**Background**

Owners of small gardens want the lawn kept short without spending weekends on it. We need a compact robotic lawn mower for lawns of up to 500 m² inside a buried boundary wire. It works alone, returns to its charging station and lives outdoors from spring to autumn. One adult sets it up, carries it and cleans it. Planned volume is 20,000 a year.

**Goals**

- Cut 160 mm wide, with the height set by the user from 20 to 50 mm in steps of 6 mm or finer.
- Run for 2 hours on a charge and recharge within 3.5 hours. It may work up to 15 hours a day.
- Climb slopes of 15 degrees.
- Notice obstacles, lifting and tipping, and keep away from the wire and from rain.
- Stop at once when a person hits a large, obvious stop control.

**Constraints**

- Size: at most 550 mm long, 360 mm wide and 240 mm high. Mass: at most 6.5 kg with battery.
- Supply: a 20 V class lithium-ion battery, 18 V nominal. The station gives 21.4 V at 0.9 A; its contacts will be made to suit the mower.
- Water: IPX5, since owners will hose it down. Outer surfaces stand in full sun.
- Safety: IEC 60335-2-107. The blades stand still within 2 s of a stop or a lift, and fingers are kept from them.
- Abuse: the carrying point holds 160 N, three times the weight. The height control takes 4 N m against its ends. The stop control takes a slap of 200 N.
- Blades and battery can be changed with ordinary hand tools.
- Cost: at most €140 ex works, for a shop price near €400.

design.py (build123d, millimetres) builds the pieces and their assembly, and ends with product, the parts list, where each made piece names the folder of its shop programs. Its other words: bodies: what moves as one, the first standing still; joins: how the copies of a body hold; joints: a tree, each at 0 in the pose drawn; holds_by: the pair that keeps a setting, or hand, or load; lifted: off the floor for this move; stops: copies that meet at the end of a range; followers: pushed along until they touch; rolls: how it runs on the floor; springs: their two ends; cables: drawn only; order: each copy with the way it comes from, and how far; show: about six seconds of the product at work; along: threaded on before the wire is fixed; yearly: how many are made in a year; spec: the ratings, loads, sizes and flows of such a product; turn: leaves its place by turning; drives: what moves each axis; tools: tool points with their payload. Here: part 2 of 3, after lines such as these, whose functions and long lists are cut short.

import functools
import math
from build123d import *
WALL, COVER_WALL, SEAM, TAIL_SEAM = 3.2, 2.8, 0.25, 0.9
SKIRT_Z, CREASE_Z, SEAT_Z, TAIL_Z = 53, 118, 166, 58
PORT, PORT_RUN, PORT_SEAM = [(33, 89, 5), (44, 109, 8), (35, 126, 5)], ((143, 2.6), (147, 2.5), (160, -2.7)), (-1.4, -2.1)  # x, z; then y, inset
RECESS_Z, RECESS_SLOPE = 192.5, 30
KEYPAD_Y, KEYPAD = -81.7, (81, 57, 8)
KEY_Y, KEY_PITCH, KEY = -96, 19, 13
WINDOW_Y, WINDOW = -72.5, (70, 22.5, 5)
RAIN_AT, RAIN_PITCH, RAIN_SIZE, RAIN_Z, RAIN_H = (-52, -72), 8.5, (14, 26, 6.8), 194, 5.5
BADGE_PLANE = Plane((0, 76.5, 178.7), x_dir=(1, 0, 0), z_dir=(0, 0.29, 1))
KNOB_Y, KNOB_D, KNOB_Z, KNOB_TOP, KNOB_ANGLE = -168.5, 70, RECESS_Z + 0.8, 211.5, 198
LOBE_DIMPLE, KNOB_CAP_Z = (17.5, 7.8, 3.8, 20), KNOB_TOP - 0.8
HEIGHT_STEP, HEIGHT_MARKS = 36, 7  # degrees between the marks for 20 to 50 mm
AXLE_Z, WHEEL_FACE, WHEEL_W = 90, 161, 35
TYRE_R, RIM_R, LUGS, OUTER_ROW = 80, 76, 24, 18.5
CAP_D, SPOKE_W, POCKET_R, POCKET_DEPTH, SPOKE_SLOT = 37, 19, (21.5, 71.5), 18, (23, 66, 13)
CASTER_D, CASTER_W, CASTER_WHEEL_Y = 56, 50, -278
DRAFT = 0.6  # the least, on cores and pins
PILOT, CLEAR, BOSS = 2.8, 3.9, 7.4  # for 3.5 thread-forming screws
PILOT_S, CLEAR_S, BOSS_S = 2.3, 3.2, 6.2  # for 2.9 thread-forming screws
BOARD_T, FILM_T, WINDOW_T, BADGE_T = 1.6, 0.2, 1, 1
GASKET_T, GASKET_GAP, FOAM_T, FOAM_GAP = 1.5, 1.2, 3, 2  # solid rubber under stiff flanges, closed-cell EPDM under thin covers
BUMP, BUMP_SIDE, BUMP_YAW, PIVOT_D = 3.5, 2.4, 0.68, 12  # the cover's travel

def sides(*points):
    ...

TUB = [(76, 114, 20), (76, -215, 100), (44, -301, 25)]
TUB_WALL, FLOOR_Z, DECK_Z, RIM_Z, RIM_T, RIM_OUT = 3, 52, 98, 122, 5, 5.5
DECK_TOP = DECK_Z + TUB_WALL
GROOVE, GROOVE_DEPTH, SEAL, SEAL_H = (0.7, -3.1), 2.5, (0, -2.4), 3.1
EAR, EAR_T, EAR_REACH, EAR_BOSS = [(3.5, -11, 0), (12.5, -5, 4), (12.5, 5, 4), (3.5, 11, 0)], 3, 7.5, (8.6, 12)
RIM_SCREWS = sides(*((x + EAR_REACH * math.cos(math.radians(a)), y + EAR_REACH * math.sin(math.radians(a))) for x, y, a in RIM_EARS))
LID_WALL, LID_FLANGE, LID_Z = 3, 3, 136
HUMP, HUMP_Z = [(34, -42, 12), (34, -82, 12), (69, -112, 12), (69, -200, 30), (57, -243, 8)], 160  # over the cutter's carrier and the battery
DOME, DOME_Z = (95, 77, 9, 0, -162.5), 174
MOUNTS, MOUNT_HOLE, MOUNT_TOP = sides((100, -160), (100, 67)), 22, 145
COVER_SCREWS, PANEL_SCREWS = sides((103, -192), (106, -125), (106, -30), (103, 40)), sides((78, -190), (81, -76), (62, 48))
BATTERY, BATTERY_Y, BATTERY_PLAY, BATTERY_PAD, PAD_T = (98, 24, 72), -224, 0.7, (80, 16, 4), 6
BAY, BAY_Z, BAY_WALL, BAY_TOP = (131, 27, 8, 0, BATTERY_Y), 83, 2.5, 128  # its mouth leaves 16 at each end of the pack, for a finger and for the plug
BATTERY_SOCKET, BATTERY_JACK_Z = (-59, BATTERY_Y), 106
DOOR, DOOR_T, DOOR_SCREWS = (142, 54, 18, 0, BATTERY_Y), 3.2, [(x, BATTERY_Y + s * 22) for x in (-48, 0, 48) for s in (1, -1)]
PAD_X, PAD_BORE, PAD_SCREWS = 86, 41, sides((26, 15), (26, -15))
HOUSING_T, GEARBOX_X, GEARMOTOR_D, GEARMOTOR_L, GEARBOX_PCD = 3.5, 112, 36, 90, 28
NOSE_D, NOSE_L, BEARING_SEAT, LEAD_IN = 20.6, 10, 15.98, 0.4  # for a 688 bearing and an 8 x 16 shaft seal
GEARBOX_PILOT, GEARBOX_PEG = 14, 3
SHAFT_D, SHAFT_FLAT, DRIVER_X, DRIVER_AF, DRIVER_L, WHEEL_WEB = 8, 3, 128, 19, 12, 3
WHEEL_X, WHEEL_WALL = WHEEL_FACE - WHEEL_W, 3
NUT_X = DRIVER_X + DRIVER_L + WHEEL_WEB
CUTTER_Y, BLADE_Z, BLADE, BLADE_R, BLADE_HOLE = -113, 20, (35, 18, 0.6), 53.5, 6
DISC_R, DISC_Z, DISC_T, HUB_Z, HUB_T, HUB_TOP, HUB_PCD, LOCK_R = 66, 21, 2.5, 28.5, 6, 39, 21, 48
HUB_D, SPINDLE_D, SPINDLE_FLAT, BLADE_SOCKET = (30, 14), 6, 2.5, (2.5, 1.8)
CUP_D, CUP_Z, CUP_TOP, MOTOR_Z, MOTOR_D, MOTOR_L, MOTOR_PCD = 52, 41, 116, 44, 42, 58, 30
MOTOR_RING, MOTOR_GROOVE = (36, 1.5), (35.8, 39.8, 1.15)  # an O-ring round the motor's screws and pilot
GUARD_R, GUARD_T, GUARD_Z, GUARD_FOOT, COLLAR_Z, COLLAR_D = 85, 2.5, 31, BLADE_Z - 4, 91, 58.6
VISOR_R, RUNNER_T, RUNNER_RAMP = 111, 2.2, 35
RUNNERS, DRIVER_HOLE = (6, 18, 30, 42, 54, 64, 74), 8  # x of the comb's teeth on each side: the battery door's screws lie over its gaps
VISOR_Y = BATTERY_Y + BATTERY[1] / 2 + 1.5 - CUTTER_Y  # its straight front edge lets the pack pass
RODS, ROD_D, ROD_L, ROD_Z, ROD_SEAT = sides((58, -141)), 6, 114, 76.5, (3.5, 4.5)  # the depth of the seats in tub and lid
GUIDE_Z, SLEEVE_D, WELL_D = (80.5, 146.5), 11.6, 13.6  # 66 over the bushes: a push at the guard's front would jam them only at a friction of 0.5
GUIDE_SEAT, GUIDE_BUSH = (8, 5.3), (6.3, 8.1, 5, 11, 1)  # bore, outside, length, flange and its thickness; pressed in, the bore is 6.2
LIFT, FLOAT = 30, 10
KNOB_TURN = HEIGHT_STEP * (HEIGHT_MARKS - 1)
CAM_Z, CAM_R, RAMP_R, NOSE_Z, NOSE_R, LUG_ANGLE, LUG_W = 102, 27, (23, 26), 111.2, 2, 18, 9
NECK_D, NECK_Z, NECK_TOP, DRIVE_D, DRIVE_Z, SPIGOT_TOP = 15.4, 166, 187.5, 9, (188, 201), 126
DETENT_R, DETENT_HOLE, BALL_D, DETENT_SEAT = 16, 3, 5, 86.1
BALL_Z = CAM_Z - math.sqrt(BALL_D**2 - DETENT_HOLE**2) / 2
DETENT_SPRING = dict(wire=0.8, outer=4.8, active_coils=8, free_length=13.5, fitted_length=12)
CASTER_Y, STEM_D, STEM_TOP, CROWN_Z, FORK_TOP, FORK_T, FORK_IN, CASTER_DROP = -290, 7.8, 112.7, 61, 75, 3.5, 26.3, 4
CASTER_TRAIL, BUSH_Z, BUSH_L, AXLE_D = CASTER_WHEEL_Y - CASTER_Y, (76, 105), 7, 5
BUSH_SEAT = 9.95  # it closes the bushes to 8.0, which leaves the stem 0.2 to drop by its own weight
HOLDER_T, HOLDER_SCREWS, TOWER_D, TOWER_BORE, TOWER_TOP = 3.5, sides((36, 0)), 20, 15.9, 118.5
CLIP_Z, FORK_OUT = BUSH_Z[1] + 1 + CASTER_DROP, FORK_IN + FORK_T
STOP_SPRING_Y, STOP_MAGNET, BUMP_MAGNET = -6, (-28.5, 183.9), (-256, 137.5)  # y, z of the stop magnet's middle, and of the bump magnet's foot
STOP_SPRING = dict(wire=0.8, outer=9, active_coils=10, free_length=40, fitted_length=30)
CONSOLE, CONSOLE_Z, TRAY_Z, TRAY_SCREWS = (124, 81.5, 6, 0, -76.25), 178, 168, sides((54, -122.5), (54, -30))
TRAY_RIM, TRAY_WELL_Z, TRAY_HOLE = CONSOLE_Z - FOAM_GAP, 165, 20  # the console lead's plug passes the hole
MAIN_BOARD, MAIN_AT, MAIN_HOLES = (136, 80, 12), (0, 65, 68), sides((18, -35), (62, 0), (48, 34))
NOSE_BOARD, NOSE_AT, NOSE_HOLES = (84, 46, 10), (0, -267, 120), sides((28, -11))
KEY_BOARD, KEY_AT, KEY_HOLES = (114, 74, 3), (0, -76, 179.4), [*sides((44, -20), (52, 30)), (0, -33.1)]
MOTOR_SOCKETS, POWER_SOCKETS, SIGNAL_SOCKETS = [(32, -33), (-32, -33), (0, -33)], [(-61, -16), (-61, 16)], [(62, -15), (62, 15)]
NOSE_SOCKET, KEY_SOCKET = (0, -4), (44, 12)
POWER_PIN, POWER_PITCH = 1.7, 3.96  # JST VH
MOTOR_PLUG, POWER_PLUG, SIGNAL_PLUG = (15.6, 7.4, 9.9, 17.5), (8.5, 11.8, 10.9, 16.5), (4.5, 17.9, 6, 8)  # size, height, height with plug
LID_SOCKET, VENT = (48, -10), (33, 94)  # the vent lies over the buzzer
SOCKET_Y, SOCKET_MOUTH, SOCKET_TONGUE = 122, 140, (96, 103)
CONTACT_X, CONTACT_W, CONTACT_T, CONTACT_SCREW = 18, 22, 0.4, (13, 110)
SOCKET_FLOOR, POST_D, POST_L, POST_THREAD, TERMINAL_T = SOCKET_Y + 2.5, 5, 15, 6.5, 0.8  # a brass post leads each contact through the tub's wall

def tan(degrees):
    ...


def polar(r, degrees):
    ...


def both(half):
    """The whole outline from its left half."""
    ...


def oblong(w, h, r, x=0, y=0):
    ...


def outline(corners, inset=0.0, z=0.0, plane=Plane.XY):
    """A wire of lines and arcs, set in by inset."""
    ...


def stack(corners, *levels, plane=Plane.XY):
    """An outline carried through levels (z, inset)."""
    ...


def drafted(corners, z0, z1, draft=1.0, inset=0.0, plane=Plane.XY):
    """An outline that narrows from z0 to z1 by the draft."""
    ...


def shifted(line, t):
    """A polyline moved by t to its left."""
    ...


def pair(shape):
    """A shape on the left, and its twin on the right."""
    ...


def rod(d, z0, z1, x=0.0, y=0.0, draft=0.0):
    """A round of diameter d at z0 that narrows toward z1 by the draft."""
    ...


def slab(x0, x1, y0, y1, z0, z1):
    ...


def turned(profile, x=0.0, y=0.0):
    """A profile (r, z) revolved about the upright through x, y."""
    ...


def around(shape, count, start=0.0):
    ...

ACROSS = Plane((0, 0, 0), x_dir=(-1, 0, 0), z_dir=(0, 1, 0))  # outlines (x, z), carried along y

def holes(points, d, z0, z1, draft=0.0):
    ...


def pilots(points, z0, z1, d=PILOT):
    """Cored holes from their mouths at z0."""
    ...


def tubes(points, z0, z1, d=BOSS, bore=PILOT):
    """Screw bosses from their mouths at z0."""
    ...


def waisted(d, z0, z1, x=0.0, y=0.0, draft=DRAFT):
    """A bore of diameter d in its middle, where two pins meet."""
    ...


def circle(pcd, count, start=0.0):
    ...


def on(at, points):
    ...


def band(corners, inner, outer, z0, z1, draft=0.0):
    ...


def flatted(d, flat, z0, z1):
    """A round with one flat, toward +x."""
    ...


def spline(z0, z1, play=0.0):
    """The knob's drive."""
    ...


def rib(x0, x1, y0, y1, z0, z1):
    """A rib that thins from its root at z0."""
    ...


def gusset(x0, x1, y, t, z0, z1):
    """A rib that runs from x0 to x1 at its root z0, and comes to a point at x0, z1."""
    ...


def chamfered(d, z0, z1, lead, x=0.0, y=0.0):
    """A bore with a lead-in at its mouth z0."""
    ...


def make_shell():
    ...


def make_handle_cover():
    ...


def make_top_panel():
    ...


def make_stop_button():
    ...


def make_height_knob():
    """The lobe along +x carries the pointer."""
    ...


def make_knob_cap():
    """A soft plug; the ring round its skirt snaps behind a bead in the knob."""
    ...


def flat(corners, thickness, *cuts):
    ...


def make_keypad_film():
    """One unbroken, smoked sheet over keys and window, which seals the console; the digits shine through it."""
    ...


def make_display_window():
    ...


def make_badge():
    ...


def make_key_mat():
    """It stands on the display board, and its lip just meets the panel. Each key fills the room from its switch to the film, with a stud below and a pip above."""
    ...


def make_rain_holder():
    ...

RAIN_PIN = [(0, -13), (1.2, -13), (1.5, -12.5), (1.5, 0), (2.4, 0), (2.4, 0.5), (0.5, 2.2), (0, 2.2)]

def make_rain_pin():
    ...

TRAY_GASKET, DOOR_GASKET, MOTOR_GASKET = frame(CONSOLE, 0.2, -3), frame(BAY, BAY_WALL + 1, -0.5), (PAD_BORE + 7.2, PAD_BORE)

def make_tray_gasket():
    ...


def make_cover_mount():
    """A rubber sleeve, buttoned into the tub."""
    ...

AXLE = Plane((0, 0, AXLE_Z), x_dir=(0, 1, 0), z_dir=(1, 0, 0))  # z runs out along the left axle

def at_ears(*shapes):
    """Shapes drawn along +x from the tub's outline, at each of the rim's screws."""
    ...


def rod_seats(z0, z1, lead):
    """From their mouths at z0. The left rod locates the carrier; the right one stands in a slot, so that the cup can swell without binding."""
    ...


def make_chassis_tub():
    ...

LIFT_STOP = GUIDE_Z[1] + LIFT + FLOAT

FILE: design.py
def lid_body(t):
    deck = drafted(both(TUB), RIM_Z - 3 - t, LID_Z - t, 1.5, TUB_WALL + 0.3 + t)
    humps = [drafted(corners, LID_Z - 4, top - t, 1.5, t - 4 * tan(1.5)) for corners, top in ((both(HUMP), HUMP_Z), (oblong(*DOME), DOME_Z))]
    thin = 0.75 * (LID_WALL - t)  # the towers over the cutter's guides have thinner walls
    return deck.fuse(*humps, *holes(RODS, WELL_D + 2 * thin, LIFT_STOP + thin, HUMP_Z - 4, -DRAFT))


def make_chassis_lid():
    top = RIM_Z + LID_FLANGE
    with BuildPart() as lid:
        add(lid_body(0))
        add(drafted(both(TUB), RIM_Z, top, 0, -RIM_OUT))
        add(at_ears(drafted(EAR, RIM_Z, top, 0), *(gusset(-5, EAR_REACH + 1.5, y, 1.8, top - 1, LID_Z - 2) for y in (-5.4, 5.4))))
        add(holes(RODS, ROD_D + 4.4, LIFT_STOP + 1, LIFT_STOP + ROD_SEAT[1] + 2, 1))
        add(lid_body(LID_WALL), mode=Mode.SUBTRACT)
        add([rod(23.4, DOME_Z - 1, NECK_Z + 0.2, 0, KNOB_Y, 1), rod(21, DOME_Z - 1, DOME_Z + 6, 0, KNOB_Y, 1)])
        # the neck's bearing and its O-ring, and the rods' seats: their lead-ins gather neck and rods as the lid comes down
        add([rod(NECK_D + 0.3, NECK_Z, NECK_TOP, 0, KNOB_Y, DRAFT), chamfered(18.6, NECK_Z, NECK_Z + 2.8, 0.7, 0, KNOB_Y)], mode=Mode.SUBTRACT)
        add([*rod_seats(LIFT_STOP, LIFT_STOP + ROD_SEAT[1], 1.2), *holes(RIM_SCREWS, CLEAR, RIM_Z, LID_Z)], mode=Mode.SUBTRACT)
        add(pair(rib(PIVOT_D / 2 + 0.25, PIVOT_D / 2 + 2.4, -12, 12, LID_Z - 1, LID_Z + 10)))
        add([rod(8.2, LID_Z - 4, LID_Z, *LID_SOCKET), rod(12, LID_Z - 4, LID_Z, *VENT)], mode=Mode.SUBTRACT)
    return lid.part


def make_rim_seal():
    with BuildPart() as seal:
        add(band(both(TUB), *SEAL, 0, SEAL_H))
    return seal.part


def make_battery_door():
    """z = 0 is the face under the gasket, on which the pack stands."""
    with BuildPart() as door:
        add(drafted(oblong(*DOOR), 0, -DOOR_T, 3))
        add(holes(DOOR_SCREWS, 7, -1, FOAM_GAP))
        add(holes(DOOR_SCREWS, CLEAR, -DOOR_T, FOAM_GAP), mode=Mode.SUBTRACT)
    return door.part


def make_door_gasket():
    return flat(DOOR_GASKET[0], FOAM_T, DOOR_GASKET[1])


def make_battery_pad():
    return flat(oblong(*BATTERY_PAD), PAD_T)


SOCKET_BLADE = oblong(64, SOCKET_TONGUE[1] - SOCKET_TONGUE[0], 1.5, 0, sum(SOCKET_TONGUE) / 2)


def make_charge_socket():
    """A funnel behind the tail's port, with a hollow tongue for the contacts. Its outlines are (x, z); z runs aft."""
    tongue, high = SOCKET_BLADE, SOCKET_TONGUE[1]
    with BuildPart() as socket:
        add(drafted(both(PORT), SOCKET_MOUTH, SOCKET_Y, 2, -1))
        add(drafted(both(PORT), SOCKET_MOUTH, SOCKET_FLOOR, 2, 1), mode=Mode.SUBTRACT)
        add([drafted(tongue, SOCKET_Y + 2, SOCKET_MOUTH, 0.5), rib(-1.2, 1.2, high - 1, PORT[2][1] - 1, SOCKET_Y + 2, SOCKET_MOUTH - 2)])
        add(drafted(tongue, SOCKET_Y, SOCKET_MOUTH - 2, 0.5, 2), mode=Mode.SUBTRACT)
        add(holes(sides(CONTACT_SCREW), POST_D + 0.2, SOCKET_Y, SOCKET_FLOOR), mode=Mode.SUBTRACT)
    return socket.part


CONTACT_LEG, CONTACT_FOOT, CONTACT_BEND = 15, 13, 0.8
CONTACT_HOLES = sides((CONTACT_X - CONTACT_SCREW[0], CONTACT_SCREW[1] - SOCKET_TONGUE[1]))


def make_charge_contact():
    """An angle: its foot lies on z = 0, its leg stands on y = 0. One hole takes the screw, the other lets it serve either side."""
    t, r = CONTACT_T, CONTACT_BEND
    with BuildPart() as contact:
        add(stack([(0, 0, r + t), (CONTACT_FOOT, 0, 0), (CONTACT_FOOT, t, 0), (t, t, r), (t, CONTACT_LEG, 0), (0, CONTACT_LEG, 0)], (-CONTACT_W / 2, 0), (CONTACT_W / 2, 0), plane=Plane.YZ))
        add([ACROSS * hole for hole in holes(CONTACT_HOLES, CLEAR_S, 0, t)], mode=Mode.SUBTRACT)
    return contact.part


# ---------------------------------------------------------------- wheel drives
NOSE_END = GEARBOX_X - PAD_X + HOUSING_T + NOSE_L
SEATS = [  # r, z from the nose inward: the seat of seal and bearing, then the gearbox's pilot
    (BEARING_SEAT / 2 + LEAD_IN, NOSE_END), (BEARING_SEAT / 2, NOSE_END - LEAD_IN), (BEARING_SEAT / 2, NOSE_END - NOSE_L),
    (GEARBOX_PILOT / 2 + 0.01, NOSE_END - NOSE_L), (GEARBOX_PILOT / 2 + 0.01, GEARBOX_X - PAD_X),
]
GEARBOX_SCREWS, GEARBOX_PEGS = circle(GEARBOX_PCD, 4, 45), circle(GEARBOX_PCD, 2)


def make_motor_housing(stock=0.0):
    """z = 0 is the face toward the tub. Seat and pilot are moulded with stock, and bored in line."""
    face = GEARBOX_X - PAD_X
    cored = [rod(d - 2 * stock, NOSE_END, z, draft=DRAFT) for d, z in ((BEARING_SEAT, NOSE_END - NOSE_L), (GEARBOX_PILOT, face))]
    with BuildPart() as housing:
        add(drafted(oblong(64, 50, 8), 0, HOUSING_T, 1))
        add([rod(42.4, 1, face + HOUSING_T, draft=0.7), rod(PAD_BORE - 0.3, 0, -8, draft=0.5), rod(NOSE_D, face, NOSE_END, draft=DRAFT)])
        add(pair(stack([(-20, 3, 0), (-31, 3, 0), (-20, face, 0)], (-1.3, 0), (1.3, 0), plane=ACROSS) & rib(-35, 35, -1.2, 1.2, 3, face)))
        add([rod(GEARMOTOR_D + 0.8, -8, face, draft=0.5), *(cored if stock else [turned([(0, NOSE_END), *SEATS, (0, face)])])], mode=Mode.SUBTRACT)
        add(rod(GEARBOX_PILOT + 2 * LEAD_IN, face, face + 1.5, draft=45), mode=Mode.SUBTRACT)
        add(holes(GEARBOX_PEGS, GEARBOX_PEG - 0.03, face + 0.5, face - 2.5, 1))
        add([*holes(PAD_SCREWS, CLEAR, 0, HOUSING_T), *holes(GEARBOX_SCREWS, 3.3, face, face + HOUSING_T)], mode=Mode.SUBTRACT)
    return housing.part


def make_motor_gasket():
    with BuildPart() as gasket:
        Cylinder(MOTOR_GASKET[0] / 2, GASKET_T, align=(Align.CENTER, Align.CENTER, Align.MIN))
        Hole(MOTOR_GASKET[1] / 2)
    return gasket.part


def make_drive_hex():
    """It takes the torque from the shaft's flat to the wheel."""
    with BuildPart() as driver:
        with BuildSketch():
            RegularPolygon(DRIVER_AF / 2, 6, major_radius=False)
        extrude(amount=DRIVER_L)
        fillet(driver.edges().filter_by(Axis.Z), 1)
        add(flatted(SHAFT_D + 0.05, SHAFT_FLAT + 0.03, 0, DRIVER_L), mode=Mode.SUBTRACT)
    return driver.part


@functools.cache
def wheel_body(t):
    """z = 0 is the inner face; one spoke lies along +y."""
    face, (inner, outer), (start, end, width) = WHEEL_W, POCKET_R, SPOKE_SLOT
    floor, half = face - POCKET_DEPTH, SPOKE_W / 2
    dish = turned(shifted([(inner - 1, face + 3), (inner + 6, floor), (outer - 12, floor), (outer - 11, face - 8), (outer + 2.7, face + 2)], -t))
    spoke = both([(half, 5, 0), (half, 58, 3), (half + 16, 74, 0), (half + 16, 95, 0)])
    spokes = around(stack(spoke, (floor - 5, t * 1.08 - 23 * tan(22)), (face + 4.5, t * 1.08 + 4.5 * tan(22))), 3)
    with BuildPart() as body:
        add(rod(2 * (RIM_R + 0.5 - t), -t, face - t, draft=0.9))
        add(dish.cut(*spokes), mode=Mode.SUBTRACT)
        add(around(drafted(oblong(width, end - start, width / 2 - 0.2, 0, (start + end) / 2), face - 7 - t, face + 1, -12, 1.5 - t * 0.8), 3), mode=Mode.SUBTRACT)
        well = NUT_X - WHEEL_X
        add(turned([(0, well - t * 1.2), (14.8 + t, well - t * 1.2), (15 + t, face - 2 - t), (CAP_D / 2 + t, face - 2 - t), (CAP_D / 2 + 0.1 + t, face + 1), (0, face + 1)]), mode=Mode.SUBTRACT)
    return body.part


def rim_keys():
    return around(rib(RIM_R - 1, RIM_R + 1.6, -2, 2, 0, 26), 6)


def wheel_rim():
    """What the tyre is moulded round."""
    return rod(2 * (RIM_R + 0.5), 0, WHEEL_W, draft=0.9).fuse(*rim_keys())


def make_drive_wheel():
    seat, web = DRIVER_X - WHEEL_X, DRIVER_X - WHEEL_X + DRIVER_L
    hexagon = [(*polar((DRIVER_AF + 0.15) / math.sqrt(3), a), 0.8) for a in range(0, 360, 60)]
    with BuildPart() as wheel:
        add([wheel_body(0), *rim_keys()])
        hub = drafted(hexagon, seat, web + 1, -0.5, -2.6)
        ribs = around(rib(11, RIM_R - 1, -1.1, 1.1, WHEEL_W, 5), 3, 30)
        add(wheel_body(WHEEL_WALL).cut(hub, *ribs), mode=Mode.SUBTRACT)
        add([drafted(hexagon, seat - 1, web, DRAFT, -0.1), rod(SHAFT_D + 0.3, web, web + WHEEL_WEB + 1)], mode=Mode.SUBTRACT)
        add(turned([(15.5, 24.45), (14.35, 25.6), (14.35, 26.2), (14.95, 27.8), (15.5, 27.8)]))  # the cap snaps behind this bead
        add(around(slab(-0.8, 0.8, SPOKE_SLOT[1] - 2, RIM_R - 1, WHEEL_W - 0.6, WHEEL_W), 3), mode=Mode.SUBTRACT)
    return wheel.part


def make_tyre():
    """Two staggered rows of lugs."""
    split, lug = WHEEL_W - OUTER_ROW, [(TYRE_R - 1, -2.7, 0), (AXLE_Z, -0.75, 0), (AXLE_Z, 0.75, 0), (TYRE_R - 1, 2.7, 0)]
    with BuildPart() as tyre:
        add([rod(2 * TYRE_R, split, z, draft=0.5) for z in (0, WHEEL_W)])
        add([*around(drafted(lug, split, WHEEL_W, 0.5), LUGS, 180 / LUGS), *around(drafted(lug, split, 0, 0.5), LUGS)])
        add(wheel_rim(), mode=Mode.SUBTRACT)
    return tyre.part


CAP_RIM, CAP_BARB, CAP_GAPS = 2, 10.3, (15, 12)


def cap_gaps():
    """Two crossing slots leave four fingers of the cap's skirt, and a notch in its rim takes a screwdriver."""
    slots = [drafted(oblong(w, h, 0), -CAP_RIM, -13, -1) for w, h in ((CAP_GAPS[0], CAP_D + 3), (CAP_D + 3, CAP_GAPS[1]))]
    return [*slots, stack([(CAP_D / 2 - 3.5, -CAP_RIM - 0.1, 0), (CAP_D / 2 - 1.4, -0.9, 0), (CAP_D / 2 - 1.4, 0.1, 0), (CAP_D / 2 + 1, 0.1, 0), (CAP_D / 2 + 1, -CAP_RIM - 0.1, 0)], (-2.5, 0), (2.5, 0), plane=Plane.YZ)]


def make_hub_cap():
    """z = 0 is its rim, round a shallow dish. The barbs slope both ways: it goes on with 20 N and comes off with 40."""
    r, (*slots, notch) = CAP_D / 2 - 0.3, cap_gaps()
    fingers = turned([(14.25, -1.5), (14.25, -9.3), (14.8, -9.85), (14.8, -CAP_BARB), (14.05, -11.9), (13, -11.9), (12.85, -1.5)]).cut(*slots)
    with BuildPart() as cap:
        add([turned([(0, -0.8), (13.2, -0.8), (14.6, 0), (r - 0.1, 0), (r, -CAP_RIM), (12.9, -CAP_RIM), (12, -2.6), (0, -2.6)]), fingers])
        add(notch, mode=Mode.SUBTRACT)
    return cap.part


# ---------------------------------------------------------------- caster
def caster_body(t):
    r, half = CASTER_D / 2, CASTER_W / 2
    section = outline([(-20, -20, 0), (r + 0.3, -20, 0), (r - 0.14, 9, 60), (r - 3.5, half, 6), (-20, half, 0)], t, plane=Plane.XZ)
    return Solid.revolve((Face(section) & slab(0, 40, -1, 1, -t, 40)).face(), 360, Axis.Z)


def make_caster_half():
    """Two of these are pegged and welded face to face."""
    pegs, sockets, half = circle(40, 2, 45), circle(40, 2, 135), CASTER_W / 2
    with BuildPart() as wheel:
        add(caster_body(0))
        add(caster_body(2.5).cut(*tubes(sockets, 0, half, 6.4, 3), *holes(pegs, 3.8, 0, half, -DRAFT)), mode=Mode.SUBTRACT)
        add([rod(10, 0, half + 0.6, draft=-DRAFT), *holes(pegs, 3.1, 0, -4, DRAFT)])
        add([rod(AXLE_D + 0.2, half + 1, 0, draft=-DRAFT), *holes(circle(34, 2, 0), 6, half - 3, half + 1)], mode=Mode.SUBTRACT)
    return wheel.part


def make_caster_holder():
    """It carries the stem's bushes, and goes up into the tub's tower with the whole caster."""
    low, high = BUSH_Z
    with BuildPart() as holder:
        add([drafted(oblong(2 * HOLDER_SCREWS[0][0] + 12, 18, 8), low, low + HOLDER_T, 1), rod(TOWER_BORE - 0.2, low + HOLDER_T, high, draft=0.5)])
        add([rod(BUSH_SEAT, low, low + BUSH_L), rod(BUSH_SEAT, high - BUSH_L, high), waisted(9, low + BUSH_L, high - BUSH_L, draft=3)], mode=Mode.SUBTRACT)
        add(holes(HOLDER_SCREWS, CLEAR, low, low + HOLDER_T), mode=Mode.SUBTRACT)
    return holder.part


def fork_room(reach=50):
    """Between the legs and under their edges."""
    axle, y = CASTER_D / 2, CASTER_TRAIL
    edge = [(-reach, CROWN_Z, 0), (-10, CROWN_Z, 0), (y - 6, axle - 7, 7), (y + 7.5, axle - 7, 6), (y + 7.5, axle, 0), (reach, axle, 0), (reach, 5, 0), (-reach, 5, 0)]
    return [drafted(oblong(2 * FORK_IN, 2 * reach - 2, 0), 10, CROWN_Z, 0.6, -(axle - 10) * tan(0.6)), stack(edge, (-reach, 0), (reach, 0), plane=Plane.YZ)]


def axle_hole():
    return Solid.make_cylinder(AXLE_D / 2 + 0.1, 40, Plane((FORK_IN - 1, CASTER_TRAIL, CASTER_D / 2), z_dir=(1, 0, 0)))


def make_caster_fork():
    """The axle trails the stem, so that the wheel follows."""
    with BuildPart() as fork:
        add(drafted(oblong(2 * FORK_OUT, CASTER_TRAIL + 20, 0, 0, CASTER_TRAIL / 2 - 2), 18, CROWN_Z + FORK_T, 0.6))
        add(fork_room(), mode=Mode.SUBTRACT)
        add([rod(15, CROWN_Z + 1, FORK_TOP, draft=1), rib(-24, 24, -1.2, 1.2, CROWN_Z + 1, FORK_TOP - 4)])
        add([waisted(STEM_D - 0.09, CROWN_Z, FORK_TOP), *pair(axle_hole())], mode=Mode.SUBTRACT)
    return fork.part


STEM = [(0, CROWN_Z - 2.8), (6.2, CROWN_Z - 2.8), (6.5, CROWN_Z - 2.4), (6.5, CROWN_Z), (STEM_D / 2, CROWN_Z), (STEM_D / 2, STEM_TOP - 0.6), (STEM_D / 2 - 0.6, STEM_TOP), (0, STEM_TOP)]
AXLE_PIN = [(0, -FORK_OUT - 1.8), (4.2, -FORK_OUT - 1.8), (4.5, -FORK_OUT - 1.5), (4.5, -FORK_OUT), (AXLE_D / 2, -FORK_OUT), (AXLE_D / 2, FORK_OUT + 2.5), (AXLE_D / 2 - 0.5, FORK_OUT + 3), (0, FORK_OUT + 3)]
STEM_GROOVE, AXLE_GROOVE = (7, CLIP_Z, CLIP_Z + 0.95), (4, FORK_OUT + 0.2, FORK_OUT + 0.95)  # for DIN 6799 clips


def grooved(profile, groove):
    d, z0, z1 = groove
    with BuildPart() as pin:
        add(turned(profile))
        add(rod(20, z0, z1) - rod(d, z0, z1), mode=Mode.SUBTRACT)
    return pin.part


def make_caster_stem():
    return grooved(STEM, STEM_GROOVE)


def make_caster_axle():
    return grooved(AXLE_PIN, AXLE_GROOVE)

# ---------------------------------------------------------------- cutter and its height
def make_height_cam():
    """Its ramp lifts the motor cup 5 mm for each mark of the knob."""
    inner, outer = RAMP_R
    rise = LIFT / KNOB_TURN
    start = NOSE_Z - NOSE_R * math.hypot(1, math.degrees(rise) / inner)
    sections = []
    for a in range(-12, KNOB_TURN + 13, 12):
        top, foot = start + a * rise, CAM_Z + 2
        lean = (top - foot) * tan(0.8)
        corners = ((inner, lean, foot), (outer, lean, foot), (outer - lean, 0, top), (inner + lean, 0, top))
        sections.append(Wire.make_polygon([Vector(corner).rotate(Axis.Z, 90 + a) for corner in corners]))
    with BuildPart() as cam:
        add([rod(2 * CAM_R, CAM_Z, CAM_Z + 3), Solid.make_loft(sections), slab(CAM_R - 2, CAM_R + 5, -LUG_W / 2, LUG_W / 2, CAM_Z, CAM_Z + 3).rotate(Axis.Z, LUG_ANGLE)])
        add([rod(21.2, CAM_Z + 1, NECK_Z, draft=0.7), rod(NECK_D, NECK_Z, NECK_TOP, draft=DRAFT), spline(NECK_TOP, DRIVE_Z[1])])
        add([rod(14.9, CAM_Z, NECK_Z - 3, draft=0.5), rod(10, NECK_Z - 4, NECK_TOP - 3, draft=1), rod(4, NECK_TOP - 4, DRIVE_Z[0] - 0.5, draft=1), *pilots([(0, 0)], DRIVE_Z[1], DRIVE_Z[0] + 1.5)], mode=Mode.SUBTRACT)
        add(holes([polar(DETENT_R, 270 + k * HEIGHT_STEP) for k in range(HEIGHT_MARKS)], DETENT_HOLE, CAM_Z, CAM_Z + 3), mode=Mode.SUBTRACT)
    return cam.part


def lead_notch():
    return drafted(oblong(8, 10, 0, 0, CUP_D / 2), MOTOR_Z + MOTOR_L, CUP_TOP + 1, -3)


GUIDES, SLEEVE_Z = on((0, -CUTTER_Y), RODS), (GUIDE_Z[0] + GUIDE_BUSH[4], GUIDE_Z[1] - GUIDE_BUSH[4])
ARM_ROOTS, ARM_Z, ARM_T = [(13, -21), (18.5, 16)], 102.2, 2.8  # where the two ribs of the left arm leave the cup
MOTOR_SCREWS, CUP_SCREWS = circle(MOTOR_PCD, 4, 45), circle(MOTOR_PCD, 2)


def make_motor_cup():
    """Two arms, each a web on two ribs, carry the sleeves that slide on the rods."""
    (x, y), (seat_d, seat_l), (low, high) = GUIDES[0], GUIDE_SEAT, SLEEVE_Z
    ribs = [Pos(x, y) * rib(0, math.hypot(u - x, v - y), -ARM_T / 2, ARM_T / 2, CUP_TOP, ARM_Z).rotate(Axis.Z, math.degrees(math.atan2(v - y, u - x))) for u, v in ARM_ROOTS]
    web = drafted([(x, y, 0), *((u, v, 0) for u, v in ARM_ROOTS)], CUP_TOP - ARM_T, CUP_TOP, 0)
    bores = [waisted(ROD_D + 1, low, high, x, y), chamfered(seat_d, low, low + seat_l, 0.3, x, y), chamfered(seat_d, high, high - seat_l, 0.3, x, y)]
    with BuildPart() as cup:
        add(rod(CUP_D, CUP_TOP, CUP_Z, draft=DRAFT))
        add([twin for shape in (*ribs, web, *(rod(SLEEVE_D, CUP_TOP, z, x, y, DRAFT) for z in SLEEVE_Z)) for twin in pair(shape)])
        nose = [(-NOSE_R - 0.05, CUP_TOP, 0), (-NOSE_R + 0.02, NOSE_Z - NOSE_R, NOSE_R - 0.03), (NOSE_R - 0.02, NOSE_Z - NOSE_R, NOSE_R - 0.03), (NOSE_R + 0.05, CUP_TOP, 0)]
        add(stack(nose, (KNOB_Y - CUTTER_Y + RAMP_R[0] - 2, 0), (-20, 0), plane=ACROSS))  # it rests on the ramp, and can float up from it
        add([rod(CUP_D - 5, CUP_TOP, MOTOR_Z, draft=DRAFT), lead_notch(), rod(20.1, CUP_Z, MOTOR_Z)], mode=Mode.SUBTRACT)
        inside, outside, depth = MOTOR_GROOVE
        add(rod(outside, MOTOR_Z - depth, MOTOR_Z) - rod(inside, MOTOR_Z - depth, MOTOR_Z), mode=Mode.SUBTRACT)
        add([*(twin for bore in bores for twin in pair(bore)), *holes(MOTOR_SCREWS + CUP_SCREWS, 3.3, CUP_Z, MOTOR_Z)], mode=Mode.SUBTRACT)
    return cup.part


def make_guide_bush():
    """z = 0 is the face under its flange."""
    bore, outside, length, flange, t = GUIDE_BUSH
    with BuildPart() as bush:
        add(turned([(0, -length), (outside / 2 - 0.2, -length), (outside / 2, 0.5 - length), (outside / 2, 0), (flange / 2, 0), (flange / 2, t), (0, t)]))
        add(chamfered(bore, t, -length, LEAD_IN), mode=Mode.SUBTRACT)
    return bush.part


GUARD = [(0, CUP_Z), (19, CUP_Z), (19.6, CUP_Z - GASKET_GAP), (31, CUP_Z - GASKET_GAP), (46, GUARD_Z + GUARD_T)]
GUARD_HOLLOW = [(0, CUP_Z - GUARD_T), (19.4, CUP_Z - GUARD_T), (20, CUP_Z - GASKET_GAP - GUARD_T), (30.5, CUP_Z - GASKET_GAP - GUARD_T), (45.5, GUARD_Z), (0, GUARD_Z)]


def runner(x, t, heel):
    """A tooth of the guard's comb, from y = heel forward; its front is a ramp."""
    tip = 0.5 + max(-math.sqrt(VISOR_R**2 - (abs(x) + t / 2) ** 2), VISOR_Y)
    toe = min(tip + (GUARD_Z - 0.5 - GUARD_FOOT) / tan(RUNNER_RAMP), heel - 2)
    side = [(heel + 1, GUARD_Z + 1, 0), (heel + 1, GUARD_FOOT, 0), (toe, GUARD_FOOT, 4), (tip, GUARD_FOOT + (toe - tip) * tan(RUNNER_RAMP), 0), (tip - 0.2, GUARD_Z + 1, 0)]
    return stack(side, (x - t, 0), (x + t, 0), plane=Plane.YZ) & rib(x - t / 2, x + t / 2, tip - 1, heel, GUARD_Z, GUARD_FOOT - 1)


def make_blade_guard():
    """A wall at the sides and rear and a comb in front reach 4 below the blades. The comb lets grass in but no finger, and its ramps lift the cutter over a bump."""
    inner, lean, top = GUARD_R - GUARD_T, (GUARD_Z - GUARD_FOOT) * tan(0.5), GUARD_Z + GUARD_T
    wall = turned([(inner, GUARD_Z), (GUARD_R, GUARD_Z), (GUARD_R - lean, GUARD_FOOT), (inner + 1.4, GUARD_FOOT), (inner + lean, GUARD_FOOT + 1.5)])
    teeth = [runner(s * x, RUNNER_T, -math.sqrt(inner**2 - (x - RUNNER_T / 2) ** 2)) for x in RUNNERS for s in (1, -1)]
    with BuildPart() as guard:
        add([rod(2 * GUARD_R, GUARD_Z, top), rod(2 * VISOR_R, GUARD_Z, top) & slab(-GUARD_R, GUARD_R, VISOR_Y, 0, GUARD_Z, top), turned([*GUARD, (0, top)])])
        add([gusset(GUARD[3][0] + 1, 72, 0, 1.8, top - 0.5, GUARD[3][1]).rotate(Axis.Z, a) for a in range(0, 360, 60)])
        add([wall & slab(-VISOR_R, VISOR_R, -1, VISOR_R, 0, top), *pair(runner(GUARD_R - GUARD_T / 2, GUARD_T, 0)), *teeth])
        add([turned(GUARD_HOLLOW), rod(16, 30, CUP_Z), *holes(MOTOR_SCREWS, 3.3, 30, CUP_Z), rod(7, 30, CUP_Z, 0, LOCK_R)], mode=Mode.SUBTRACT)
        add(holes(CUP_SCREWS, 6.2, 30, CUP_Z), mode=Mode.SUBTRACT)  # the heads of the cup's two screws clock it
        add(holes([(x, y - CUTTER_Y) for x, y in DOOR_SCREWS if y > BATTERY_Y], DRIVER_HOLE, GUARD_Z, top), mode=Mode.SUBTRACT)  # a driver reaches the battery door's rear screws through these
    return guard.part


BELLOWS = [(CUP_D / 2 + 1, CUP_Z + 0.5), *((40 - 9 * (k % 2), 50 + 8.4 * k + land) for k in range(5) for land in (-0.6, 0.6)), (COLLAR_D / 2 - 0.1, COLLAR_Z + 1), (COLLAR_D / 2, DECK_Z)]


def make_bellows():
    with BuildPart() as bellows:
        outside = shifted(BELLOWS, -1.1)
        add(turned([(20, CUP_Z - GASKET_T), (20, CUP_Z), (CUP_D / 2 + 0.7, CUP_Z), *BELLOWS, (outside[-1][0], DECK_Z), *reversed(outside[1:-1]), (CUP_D / 2 + 2, CUP_Z + 0.1), (CUP_D / 2 + 1.6, CUP_Z - GASKET_T)]))
    return bellows.part


def make_cutter_hub():
    with BuildPart() as hub:
        add([rod(HUB_D[0], HUB_Z, HUB_Z + HUB_T), rod(HUB_D[1], HUB_Z, HUB_TOP)])
        add([flatted(SPINDLE_D + 0.05, SPINDLE_FLAT + 0.03, HUB_Z, HUB_TOP), *holes(circle(HUB_PCD, 3, 90), 4, HUB_Z, HUB_Z + HUB_T)], mode=Mode.SUBTRACT)
        fillet([e for e in hub.edges().filter_by(Axis.Z) if abs(e.center().X - SPINDLE_FLAT) < 0.1 and abs(e.center().Y) < SPINDLE_D / 2], 0.3)
    return hub.part


DISC = [(0, HUB_Z), (19, HUB_Z), (25, DISC_Z + 1 + DISC_T), (DISC_R, DISC_Z + 1 + DISC_T)]
PIVOTS = circle(2 * BLADE_R, 3, 30)


def make_blade_disc():
    with BuildPart() as disc:
        add(turned([*DISC, *reversed(shifted(DISC, -DISC_T))]))
        add([*holes(PIVOTS, 12, DISC_Z, DISC_Z + 2), *(rod(10.4, DISC_Z + 2, DISC_Z + 8, x, y, 1) for x, y in PIVOTS)])
        add([*around(rib(21, BLADE_R - 4, -0.9, 0.9, DISC_Z + 3, DISC_Z + 7), 3, 30), band(oblong(30.2, 30.2, 15), 0, -2, HUB_Z - 1, HUB_Z + 2)])
        add([*holes(PIVOTS, 5, DISC_Z, DISC_Z + 8), *holes(circle(HUB_PCD, 3, 90), 4.3, 20, HUB_Z), rod(12.6, 20, HUB_Z)], mode=Mode.SUBTRACT)
        add(holes(circle(2 * LOCK_R, 3, 90), 7, 20, HUB_Z), mode=Mode.SUBTRACT)  # a screwdriver through one of them locks the disc to the guard
    return disc.part


BLADE_BEVEL = 20


def make_blade():
    """Its pivot is the origin; both long edges cut."""
    length, width, t = BLADE
    with BuildPart() as blade:
        with BuildSketch():
            with Locations((length / 2 - width / 2, 0)):
                Rectangle(length, width)
            Circle(BLADE_HOLE / 2, mode=Mode.SUBTRACT)
        extrude(amount=t)
        for s in (1, -1):
            add(stack([(s * width / 2, 0, 0), (s * (width / 2 - 1 / tan(BLADE_BEVEL)), 1, 0), (s * width / 2, 1, 0)], (-width, 0), (length, 0), plane=Plane.YZ), mode=Mode.SUBTRACT)
    return blade.part


BLADE_SCREW = [(0, -5.5), (1.6, -5.5), (2, -5.1), (2, 0), (2.85, 0), (2.85, 1), (4.75, 1), (4.75, 2.2), (3.8, 3.4), (0, 3.4)]
BLADE_RELIEF = (3.1, -1, 0)


def make_blade_screw():
    """M4, with a shoulder that leaves the blade 0.4 of play."""
    with BuildPart() as screw:
        add(grooved(BLADE_SCREW, BLADE_RELIEF))
        with BuildSketch(Plane.XY.offset(BLADE_SCREW[-1][1])):
            RegularPolygon(BLADE_SOCKET[0] / 2, 6, major_radius=False)
        extrude(amount=-BLADE_SOCKET[1], mode=Mode.SUBTRACT)
    return screw.part


def coil(wire, outer, fitted_length, **_):
    with BuildPart() as spring:
        Cylinder(outer / 2, fitted_length, align=(Align.CENTER, Align.CENTER, Align.MIN))
        Hole(outer / 2 - wire)
    return spring.part


def make_detent_spring():
    return coil(**DETENT_SPRING)


def make_stop_spring():
    return coil(**STOP_SPRING)


# ---------------------------------------------------------------- circuit boards
def board(size, screws, pins=()):
    with BuildPart() as laminate:
        with BuildSketch():
            RectangleRounded(*size)
            with Locations(*screws):
                Circle(CLEAR_S / 2, mode=Mode.SUBTRACT)
            for at in pins:
                with Locations(at):
                    Circle(POWER_PIN / 2, mode=Mode.SUBTRACT)
        extrude(amount=BOARD_T)
    return laminate.part


def make_main_board():
    return board(MAIN_BOARD, MAIN_HOLES, [(x, y + k * POWER_PITCH) for x, y in POWER_SOCKETS for k in (-1, 0, 1)])


def make_nose_board():
    return board(NOSE_BOARD, NOSE_HOLES)


def make_display_board():
    return board(KEY_BOARD, KEY_HOLES)


# ---------------------------------------------------------------- bought parts
def revolved(profile):
    with BuildPart() as part:
        add(turned(profile))
    return part.part


def ring(bore, outside, z0, z1):
    return revolved([(bore / 2, z0), (outside / 2, z0), (outside / 2, z1), (bore / 2, z1)])


def screw(d, length, head, height, point):
    """A pan-head screw with a cross recess."""
    with BuildPart() as part:
        add(turned([(0, -length), (d / 2 - point * 0.5, -length), (d / 2, point - length), (d / 2, 0), (head / 2, 0), (head / 2, height * 0.55), (head * 0.33, height), (0, height)]))
        add(around(slab(-d / 2, d / 2, -0.35, 0.35, height * 0.45, height), 4)[:2], mode=Mode.SUBTRACT)
    return part.part


def nut(d, flats, height, collar=0.0):
    """A hexagon nut; the collar holds a nylon insert."""
    with BuildPart() as part:
        with BuildSketch():
            RegularPolygon(flats / 2, 6, major_radius=False)
        extrude(amount=height)
        if collar:
            add(turned([(0, height), (0.47 * flats, height), (0.4 * flats, height + collar), (0, height + collar)]))
        add(rod(d, 0, height + collar), mode=Mode.SUBTRACT)
    return part.part


def e_clip(groove, outside, t):
    with BuildPart() as clip:
        add(rod(outside, 0, t))
        add([rod(groove, 0, t), slab(0, outside, -groove * 0.42, groove * 0.42, 0, t)], mode=Mode.SUBTRACT)
    return clip.part


def make_gearmotor():
    """z = 0 is the gearbox's face: gearbox, motor and Hall sensor cap."""
    r = GEARMOTOR_D / 2
    with BuildPart() as case:
        add(turned([(0, -GEARMOTOR_L), (r - 2, -GEARMOTOR_L), (r - 1, 8 - GEARMOTOR_L), (r - 0.3, 8 - GEARMOTOR_L), (r - 0.3, -40), (r, -40), (r, -0.5), (r - 0.5, 0), (GEARBOX_PILOT / 2, 0), (GEARBOX_PILOT / 2, 2), (0, 2)]))
        add([rod(SHAFT_D + 0.06, -16, 2), *holes(GEARBOX_SCREWS, 3, -7, 0), *holes(GEARBOX_PEGS, GEARBOX_PEG, -4, 0)], mode=Mode.SUBTRACT)
    return case.part


SHAFT_END = NUT_X - GEARBOX_X + 10.5


def make_gearmotor_shaft():
    """8 f7: it slides through the outer bearing, and is bonded where the gearbox holds it."""
    with BuildPart() as shaft:
        add([rod(SHAFT_D - 0.025, -16, DRIVER_X - GEARBOX_X), flatted(SHAFT_D - 0.025, SHAFT_FLAT, 0, NUT_X - GEARBOX_X), rod(6, 0, SHAFT_END)])
    return shaft.part


def make_cutter_motor():
    r = MOTOR_D / 2
    with BuildPart() as case:
        add(turned([(0, MOTOR_L), (r - 2, MOTOR_L), (r, MOTOR_L - 2), (r, 0.5), (r - 0.5, 0), (10, 0), (10, -2), (0, -2)]))
        add([rod(SHAFT_D + 0.06, -2, 45), *holes(MOTOR_SCREWS + CUP_SCREWS, 3, 0, 7)], mode=Mode.SUBTRACT)
    return case.part


SPINDLE_THREAD = HUB_Z + 0.3 - MOTOR_Z, HUB_Z - 8 - MOTOR_Z


def make_cutter_shaft():
    """It steps from 8 to 6, so that the hub is drawn against a whole ring of 22 mm2."""
    with BuildPart() as shaft:
        add([rod(SHAFT_D, HUB_TOP - MOTOR_Z, 45), flatted(SPINDLE_D, SPINDLE_FLAT, SPINDLE_THREAD[0], 0), rod(5, *SPINDLE_THREAD)])
    return shaft.part


def make_battery():
    with BuildPart() as pack:
        Box(*BATTERY, align=(Align.CENTER, Align.CENTER, Align.MIN))
        fillet(pack.edges().filter_by(Axis.Z), 4)
    return pack.part


def socket(w, d, h, _):
    """A shrouded header with a keyway."""
    with BuildPart() as shroud:
        Box(w, d, h, align=(Align.CENTER, Align.CENTER, Align.MIN))
        add([slab(0.8 - w / 2, w / 2 - 0.8, 0.8 - d / 2, d / 2 - 0.8, 2, h), slab(0, w / 2, -1, 1, 3, h)], mode=Mode.SUBTRACT)
    return shroud.part


def plug(w, d, h, top):
    with BuildPart() as body:
        add([slab(0.78 - w / 2, w / 2 - 0.78, 0.78 - d / 2, d / 2 - 0.78, 2, top), slab(-w / 2, w / 2, -d / 2, d / 2, h, top), slab(0, w / 2, -0.9, 0.9, 3.2, top)])
    return body.part


def grommet(hole, bore, panel):
    """It is squeezed in its hole, and grips a panel from z = 0 to z = panel."""
    r, lip, grip = hole / 2 + 0.3, hole / 2 + 1.5, 0.25
    return revolved([(bore / 2, -1.2), (lip, -1.2), (lip, grip), (r, grip), (r, panel - grip), (lip, panel - grip), (lip, panel + 1.2), (bore / 2, panel + 1.2)])


def make_battery_socket():
    """It is pushed down through the deck until its barbs catch; z = 0 is its back."""
    w, d, h, _ = POWER_PLUG
    flange, catch = BATTERY_JACK_Z - DECK_TOP, BATTERY_JACK_Z - DECK_Z
    with BuildPart() as body:
        add([socket(*POWER_PLUG), *(slab(-w / 2, w / 2, y, y + 1.5, flange - 1, flange) for y in (d / 2, -d / 2 - 1.5))])
        add([stack([(s * d / 2, catch, 0), (s * (d / 2 + 0.45), catch, 0), (s * d / 2, catch + 2, 0)], (-2, 0), (2, 0), plane=Plane.YZ) for s in (1, -1)])
    return body.part


def make_contact_post():
    """z = 0 is the face under the contact; a web between its two threads keeps the water out."""
    with BuildPart() as post:
        add(turned([(0, -POST_L), (POST_D / 2 - 0.3, -POST_L), (POST_D / 2, 0.5 - POST_L), (POST_D / 2, 0), (0, 0)]))
        add([rod(3, 0, -POST_THREAD), rod(3, -POST_L, POST_THREAD - POST_L)], mode=Mode.SUBTRACT)
    return post.part


TERMINAL_L = 12


def make_ring_terminal():
    """Its barrel points along -y."""
    with BuildPart() as terminal:
        add([rod(5.6, 0, TERMINAL_T), slab(-1.2, 1.2, -7, 0, 0, TERMINAL_T), ACROSS * rod(3, -TERMINAL_L, -6, 0, 1.4)])
        add(rod(3.2, 0, TERMINAL_T), mode=Mode.SUBTRACT)
    return terminal.part


def make_rain_contact():
    """As the rain pin presses it in."""
    height = RAIN_Z + RAIN_H + RAIN_PIN[0][1] - KEY_AT[2] - BOARD_T
    return revolved([(0, 0), (1, 0), (1, 0.6), (0.75, 0.6), (0.75, height - 1), (0.5, height - 1), (0.5, height), (0, height)])


JACK_SEAL, JACK_NUT, JACK_TOP, JACK_FOOT, JACK_OUTLET = 0.8, 4, 14, -7, 20
JACK_THREAD = JACK_SEAL + LID_WALL + JACK_NUT + 0.7  # where the plug's nut begins


def make_lid_socket():
    """M8 panel socket that is fitted from inside, with its lead and plug on; z = 0 is the face of its flange."""
    return revolved([(0, JACK_FOOT), (4, JACK_FOOT), (4, -2.5), (6.5, -2.5), (6.5, 0), (4, 0), (4, JACK_TOP), (0, JACK_TOP)])


def make_lid_plug():
    """M8 angled plug, as it sits on its socket."""
    with BuildPart() as body:
        add([rod(11, JACK_THREAD, JACK_OUTLET + 4.5), ACROSS * rod(8, 0, 20, 0, JACK_OUTLET, 3)])
        add(rod(8, 0, JACK_TOP), mode=Mode.SUBTRACT)
    return body.part


def o_ring(bore, cord):
    return Part(Torus((bore + cord) / 2, cord / 2).wrapped)


def magnet(d, h):
    return revolved([(0, 0), (d / 2 - 0.2, 0), (d / 2, 0.2), (d / 2, h - 0.2), (d / 2 - 0.2, h), (0, h)])


# ---------------------------------------------------------------- the product
UP, DOWN, AFT, FORE = [0, 0, 1], [0, 0, -1], [0, 1, 0], [0, -1, 0]
FLIP, LEVEL = Rot(180, 0, 0), Rot(0, 90, 0)
HANDS = [Location(AXLE), Rot(0, 0, 180) * Location(AXLE)]  # left, right
CUTTER, KNOB, CASTER, TAILWARD = Pos(0, CUTTER_Y), Pos(0, KNOB_Y), Pos(0, CASTER_Y), Location(ACROSS)
CASTER_AXLE = Pos(0, CASTER_WHEEL_Y, CASTER_D / 2) * LEVEL
MAIN_TOP, DOOR_Z, DETENT_Y = MAIN_AT[2] + BOARD_T, BAY_Z - FOAM_GAP, KNOB_Y - DETENT_R
BLADES = [CUTTER * Rot(0, 0, 30 + 120 * k) * Pos(BLADE_R, 0) for k in range(3)]
MOTOR_JACKS, POWER_JACKS, MAIN_JACKS = ([Pos(x, y, MAIN_TOP) for x, y in on(MAIN_AT, points)] for points in (MOTOR_SOCKETS, POWER_SOCKETS, SIGNAL_SOCKETS))
BATTERY_JACK = Pos(*BATTERY_SOCKET, BATTERY_JACK_Z) * FLIP
LID_JACK = Pos(*LID_SOCKET, LID_Z - LID_WALL - JACK_SEAL)
SIGNAL_JACKS = [*MAIN_JACKS, *(Pos(*on(at, [point])[0], at[2]) * FLIP for at, point in ((NOSE_AT, NOSE_SOCKET), (KEY_AT, KEY_SOCKET)))]
RAIN_PINS = on(RAIN_AT, [(0, -RAIN_PITCH / 2), (0, RAIN_PITCH / 2)])
POSTS = [TAILWARD * Pos(x, z, SOCKET_FLOOR) for x, z in sides(CONTACT_SCREW)]
POST_BACKS = [at * Pos(0, 0, -POST_L) * Rot(0, 180, 0) for at in POSTS]

if __name__ == "__main__":
    housing, motor_gasket, gearmotor, shaft, drive_hex = make_motor_housing(), make_motor_gasket(), make_gearmotor(), make_gearmotor_shaft(), make_drive_hex()
    wheel, tyre, hub_cap, wheel_nut, caster_half = make_drive_wheel(), make_tyre(), make_hub_cap(), nut(6, 10, 5.2, 1.8), make_caster_half()
    blade, blade_screw, mount, contact, rain_pin = make_blade(), make_blade_screw(), make_cover_mount(), make_charge_contact(), make_rain_pin()
    big_screw, small_screw = screw(3.5, 13, 6.6, 2.9, 2.8), screw(2.9, 9.5, 5.5, 2.4, 2.3)
    motor_screw, short_screw, contact_screw, disc_screw = screw(3, 10, 5.6, 2.4, 0.4), screw(3, 8, 5.6, 2.4, 0.4), screw(3, 6, 5.6, 2.4, 0.4), screw(4, 8, 8, 3.1, 0.5)
    inner_ring, outer_ring, wheel_washer, wide_washer = ring(8, 10.6, 0, 5), ring(10.7, 16, 0, 5), ring(6.4, 12, 0, 1.6), ring(4.3, 12, 0, 1)
    shaft_seal = revolved([(3.8, 3), (6.2, 3), (6.2, 0), (8.1, 0), (8.1, 5), (3.8, 5)])
    bush = revolved([(4.02, 0.5 - BUSH_L), (5, 0.5 - BUSH_L), (5, 0), (7.5, 0), (7.5, 1), (4.02, 1)])
    guide_rod = revolved([(0, 0), (2.4, 0), (3, 0.6), (3, ROD_L - 0.6), (2.4, ROD_L), (0, ROD_L)])
    insert, big_magnet, guide_bush = ring(4, 5, -6, 0), magnet(10, 5), make_guide_bush()
    post, terminal, rain_contact = make_contact_post(), make_ring_terminal(), make_rain_contact()
    motor_socket, power_socket, signal_socket = (socket(*size) for size in (MOTOR_PLUG, POWER_PLUG, SIGNAL_PLUG))
    motor_plug, power_plug, signal_plug = (plug(*size) for size in (MOTOR_PLUG, POWER_PLUG, SIGNAL_PLUG))
    bearing_x = GEARBOX_X + HOUSING_T
    assembly = Compound(children=[
        Location() * make_chassis_tub(),  # Chassis tub-1
        Pos(0, 0, RIM_Z - GROOVE_DEPTH) * make_rim_seal(),  # Rim seal-1
        Location() * make_chassis_lid(),  # Chassis lid-1
        *[Pos(x, y, RIM_Z + LID_FLANGE) * big_screw for x, y in RIM_SCREWS],  # Lid screw
        LID_JACK * make_lid_socket(),  # Lid socket-1
        LID_JACK * ring(8, 13, 0, 1),  # Socket washer-1
        Pos(*LID_SOCKET, LID_Z) * nut(8, 13, JACK_NUT),  # Socket nut-1
        LID_JACK * make_lid_plug(),  # Lid plug-1
        Pos(*VENT, LID_Z) * revolved([(3, -4.5), (6, -4.5), (7.2, -LID_WALL), (6.5, -LID_WALL), (6.5, 0), (8, 0), (8, 2.5), (6, 4), (0, 4), (0, 2), (3, 2)]),  # Vent-1
        *[Pos(x, y, RIM_Z) * mount for x, y in MOUNTS],  # Cover mount
        Pos(0, BATTERY_Y, DOOR_Z) * make_battery(),  # Battery-1
        BATTERY_JACK * make_battery_socket(),  # Battery socket-1
        BATTERY_JACK * plug(*POWER_PLUG),  # Battery plug-1
        Pos(0, BATTERY_Y, HUMP_Z - LID_WALL - PAD_T) * make_battery_pad(),  # Battery pad-1
        Pos(*BAY[3:], DOOR_Z) * make_door_gasket(),  # Door gasket-1
        Pos(0, 0, DOOR_Z) * make_battery_door(),  # Battery door-1
        *[Pos(x, y, DOOR_Z - DOOR_T) * FLIP * big_screw for x, y in DOOR_SCREWS],  # Door screw
        TAILWARD * make_charge_socket(),  # Charge socket-1
        *[Pos(s * CONTACT_X, SOCKET_FLOOR, SOCKET_TONGUE[1]) * contact for s in (1, -1)],  # Charge contact
        *[at * post for at in POSTS],  # Contact post
        *[at * Pos(0, 0, CONTACT_T) * contact_screw for at in POSTS],  # Contact screw
        *[at * terminal for at in POST_BACKS],  # Ring terminal
        *[at * Pos(0, 0, TERMINAL_T) * contact_screw for at in POST_BACKS],  # Terminal screw
        Pos(*MAIN_AT) * make_main_board(),  # Main board-1
        Pos(*NOSE_AT) * make_nose_board(),  # Nose board-1
        Pos(*KEY_AT) * make_display_board(),  # Display board-1
        Pos(*MAIN_AT[:2], MAIN_TOP) * flat(oblong(3, 3, 0), 1),  # Tilt sensor-1
        *[Pos(x, y, at[2] + BOARD_T) * small_screw for at, points in ((MAIN_AT, MAIN_HOLES), (NOSE_AT, NOSE_HOLES)) for x, y in on(at, points)],  # Board screw
        *[at * motor_socket for at in MOTOR_JACKS],  # Motor socket
        *[at * motor_plug for at in MOTOR_JACKS],  # Motor plug
        *[at * power_socket for at in POWER_JACKS],  # Power socket
        *[at * power_plug for at in POWER_JACKS],  # Power plug
        *[at * signal_socket for at in SIGNAL_JACKS],  # Signal socket
        *[at * signal_plug for at in SIGNAL_JACKS],  # Signal plug
        *[hand * Pos(0, 0, PAD_X) * housing for hand in HANDS],  # Motor housing
        *[hand * Pos(0, 0, PAD_X - GASKET_T) * motor_gasket for hand in HANDS],  # Motor gasket
        *[hand * Pos(x, y, PAD_X + HOUSING_T) * big_screw for hand in HANDS for x, y in PAD_SCREWS],  # Housing screw
        *[hand * Pos(0, 0, GEARBOX_X) * gearmotor for hand in HANDS],  # Gearmotor
        *[hand * Pos(0, 0, GEARBOX_X) * shaft for hand in HANDS],  # Gearmotor shaft
        *[hand * Pos(x, y, bearing_x) * short_screw for hand in HANDS for x, y in GEARBOX_SCREWS],  # Gearbox screw
        *[hand * Pos(0, 0, bearing_x) * outer_ring for hand in HANDS],  # Bearing outer ring
        *[hand * Pos(0, 0, bearing_x) * inner_ring for hand in HANDS],  # Bearing inner ring
        *[hand * Pos(0, 0, bearing_x + 5) * shaft_seal for hand in HANDS],  # Shaft seal
        *[hand * Pos(0, 0, DRIVER_X) * drive_hex for hand in HANDS],  # Drive hex
        *[hand * Pos(0, 0, WHEEL_X) * wheel for hand in HANDS],  # Drive wheel
        *[hand * Pos(0, 0, WHEEL_X) * tyre for hand in HANDS],  # Tyre
        *[hand * Pos(0, 0, NUT_X) * wheel_washer for hand in HANDS],  # Wheel washer
        *[hand * Pos(0, 0, NUT_X + 1.6) * wheel_nut for hand in HANDS],  # Wheel nut
        *[hand * Pos(0, 0, WHEEL_FACE) * hub_cap for hand in HANDS],  # Hub cap
        *[CASTER * Pos(0, 0, z) * way * bush for z, way in zip(BUSH_Z, (FLIP, Rot()))],  # Caster bush
        CASTER * make_caster_holder(),  # Caster holder-1
        *[CASTER * Pos(x, y, BUSH_Z[0]) * FLIP * big_screw for x, y in HOLDER_SCREWS],  # Holder screw
        CASTER * make_caster_stem(),  # Caster stem-1
        CASTER * make_caster_fork(),  # Caster fork-1
        CASTER * Pos(0, 0, CLIP_Z) * e_clip(7, 14, 0.9),  # Stem clip-1
        CASTER * Pos(0, 0, STEM_TOP) * magnet(6, 3),  # Lift magnet-1
        CASTER_AXLE * make_caster_axle(),  # Caster axle-1
        CASTER_AXLE * Pos(0, 0, AXLE_GROOVE[1]) * e_clip(4, 9, 0.7),  # Axle clip-1
        *[CASTER_AXLE * Rot(0, 0, -45) * way * caster_half for way in (Rot(), FLIP)],  # Caster half
        *[Pos(x, y, ROD_Z) * guide_rod for x, y in RODS],  # Guide rod
        KNOB * make_height_cam(),  # Height cam-1
        KNOB * Pos(0, 0, NECK_Z + 1.5) * o_ring(15, 2),  # Neck O-ring-1
        Pos(0, DETENT_Y, BALL_Z) * Part(Sphere(BALL_D / 2).wrapped),  # Detent ball-1
        Pos(0, DETENT_Y, DETENT_SEAT) * make_detent_spring(),  # Detent spring-1
        KNOB * Rot(0, 0, KNOB_ANGLE) * make_height_knob(),  # Height knob-1
        KNOB * Pos(0, 0, DRIVE_Z[1] + 2.5) * big_screw,  # Knob screw-1
        KNOB * Pos(0, 0, KNOB_CAP_Z) * Rot(0, 0, KNOB_ANGLE) * make_knob_cap(),  # Knob cap-1
        CUTTER * make_motor_cup(),  # Motor cup-1
        *[Pos(x, y, z) * way * guide_bush for z, way in zip(SLEEVE_Z, (FLIP, Rot())) for x, y in RODS],  # Guide bush
        *[CUTTER * Pos(x, y, CUP_Z) * FLIP * short_screw for x, y in CUP_SCREWS],  # Cup screw
        CUTTER * Pos(0, 0, MOTOR_Z - MOTOR_GROOVE[2] / 2) * o_ring(*MOTOR_RING),  # Motor O-ring-1
        CUTTER * Pos(0, 0, MOTOR_Z) * make_cutter_motor(),  # Cutter motor-1

        CUTTER * Pos(0, 0, MOTOR_Z) * make_cutter_shaft(),  # Cutter shaft-1
        CUTTER * make_bellows(),  # Bellows-1
        CUTTER * ring(COLLAR_D + 2, COLLAR_D + 4, COLLAR_Z + 2.4, COLLAR_Z + 6),  # Bellows tie-1
        CUTTER * make_blade_guard(),  # Blade guard-1
        *[CUTTER * Pos(x, y, CUP_Z - GUARD_T) * FLIP * motor_screw for x, y in MOTOR_SCREWS],  # Motor screw
        CUTTER * make_cutter_hub(),  # Cutter hub-1
        CUTTER * make_blade_disc(),  # Blade disc-1
        *[CUTTER * Pos(x, y, HUB_Z - DISC_T) * FLIP * disc_screw for x, y in circle(HUB_PCD, 3, 90)],  # Disc screw
        CUTTER * Pos(0, 0, HUB_Z - 1) * ring(5.3, 10, 0, 1),  # Hub washer-1
        CUTTER * Pos(0, 0, HUB_Z - 1) * FLIP * nut(5, 8, 4.7, 1.5),  # Hub nut-1
        *[at * Pos(0, 0, DISC_Z) * FLIP * insert for at in BLADES],  # Blade insert
        *[at * Pos(0, 0, BLADE_Z) * blade for at in BLADES],  # Blade
        *[at * Pos(0, 0, DISC_Z) * FLIP * blade_screw for at in BLADES],  # Blade screw
        Location() * make_shell(),  # Shell-1
        Location() * make_handle_cover(),  # Handle cover-1
        Location() * make_top_panel(),  # Top panel-1
        *[Pos(x, y, SEAT_Z - WALL) * FLIP * big_screw for x, y in COVER_SCREWS + PANEL_SCREWS],  # Cover screw
        *[Pos(x, y, MOUNT_TOP - 4) * wide_washer for x, y in MOUNTS],  # Mount washer
        *[Pos(x, y, MOUNT_TOP - 4) * FLIP * big_screw for x, y in MOUNTS],  # Mount screw
        *[at * big_magnet for at in (Pos(0, *BUMP_MAGNET), Pos(0, *STOP_MAGNET) * Rot(90, 0, 0) * Pos(0, 0, -2.5))],  # Magnet
        Location(BADGE_PLANE) * make_badge(),  # Badge-1
        Location() * make_stop_button(),  # Stop button-1
        Pos(0, STOP_SPRING_Y, SEAT_Z) * make_stop_spring(),  # Stop spring-1
        Pos(0, KEYPAD_Y, RECESS_Z) * make_keypad_film(),  # Keypad film-1
        Pos(0, WINDOW_Y, RECESS_Z - WINDOW_T) * make_display_window(),  # Display window-1
        Pos(0, KEY_Y, KEY_AT[2] + BOARD_T) * make_key_mat(),  # Key mat-1
        Pos(*RAIN_AT, RAIN_Z) * make_rain_holder(),  # Rain holder-1
        *[Pos(x, y, RAIN_Z + RAIN_H) * rain_pin for x, y in RAIN_PINS],  # Rain pin
        *[Pos(x, y, KEY_AT[2] + BOARD_T) * rain_contact for x, y in RAIN_PINS],  # Rain contact
        Pos(*CONSOLE[3:], TRAY_RIM) * make_tray_gasket(),  # Tray gasket-1
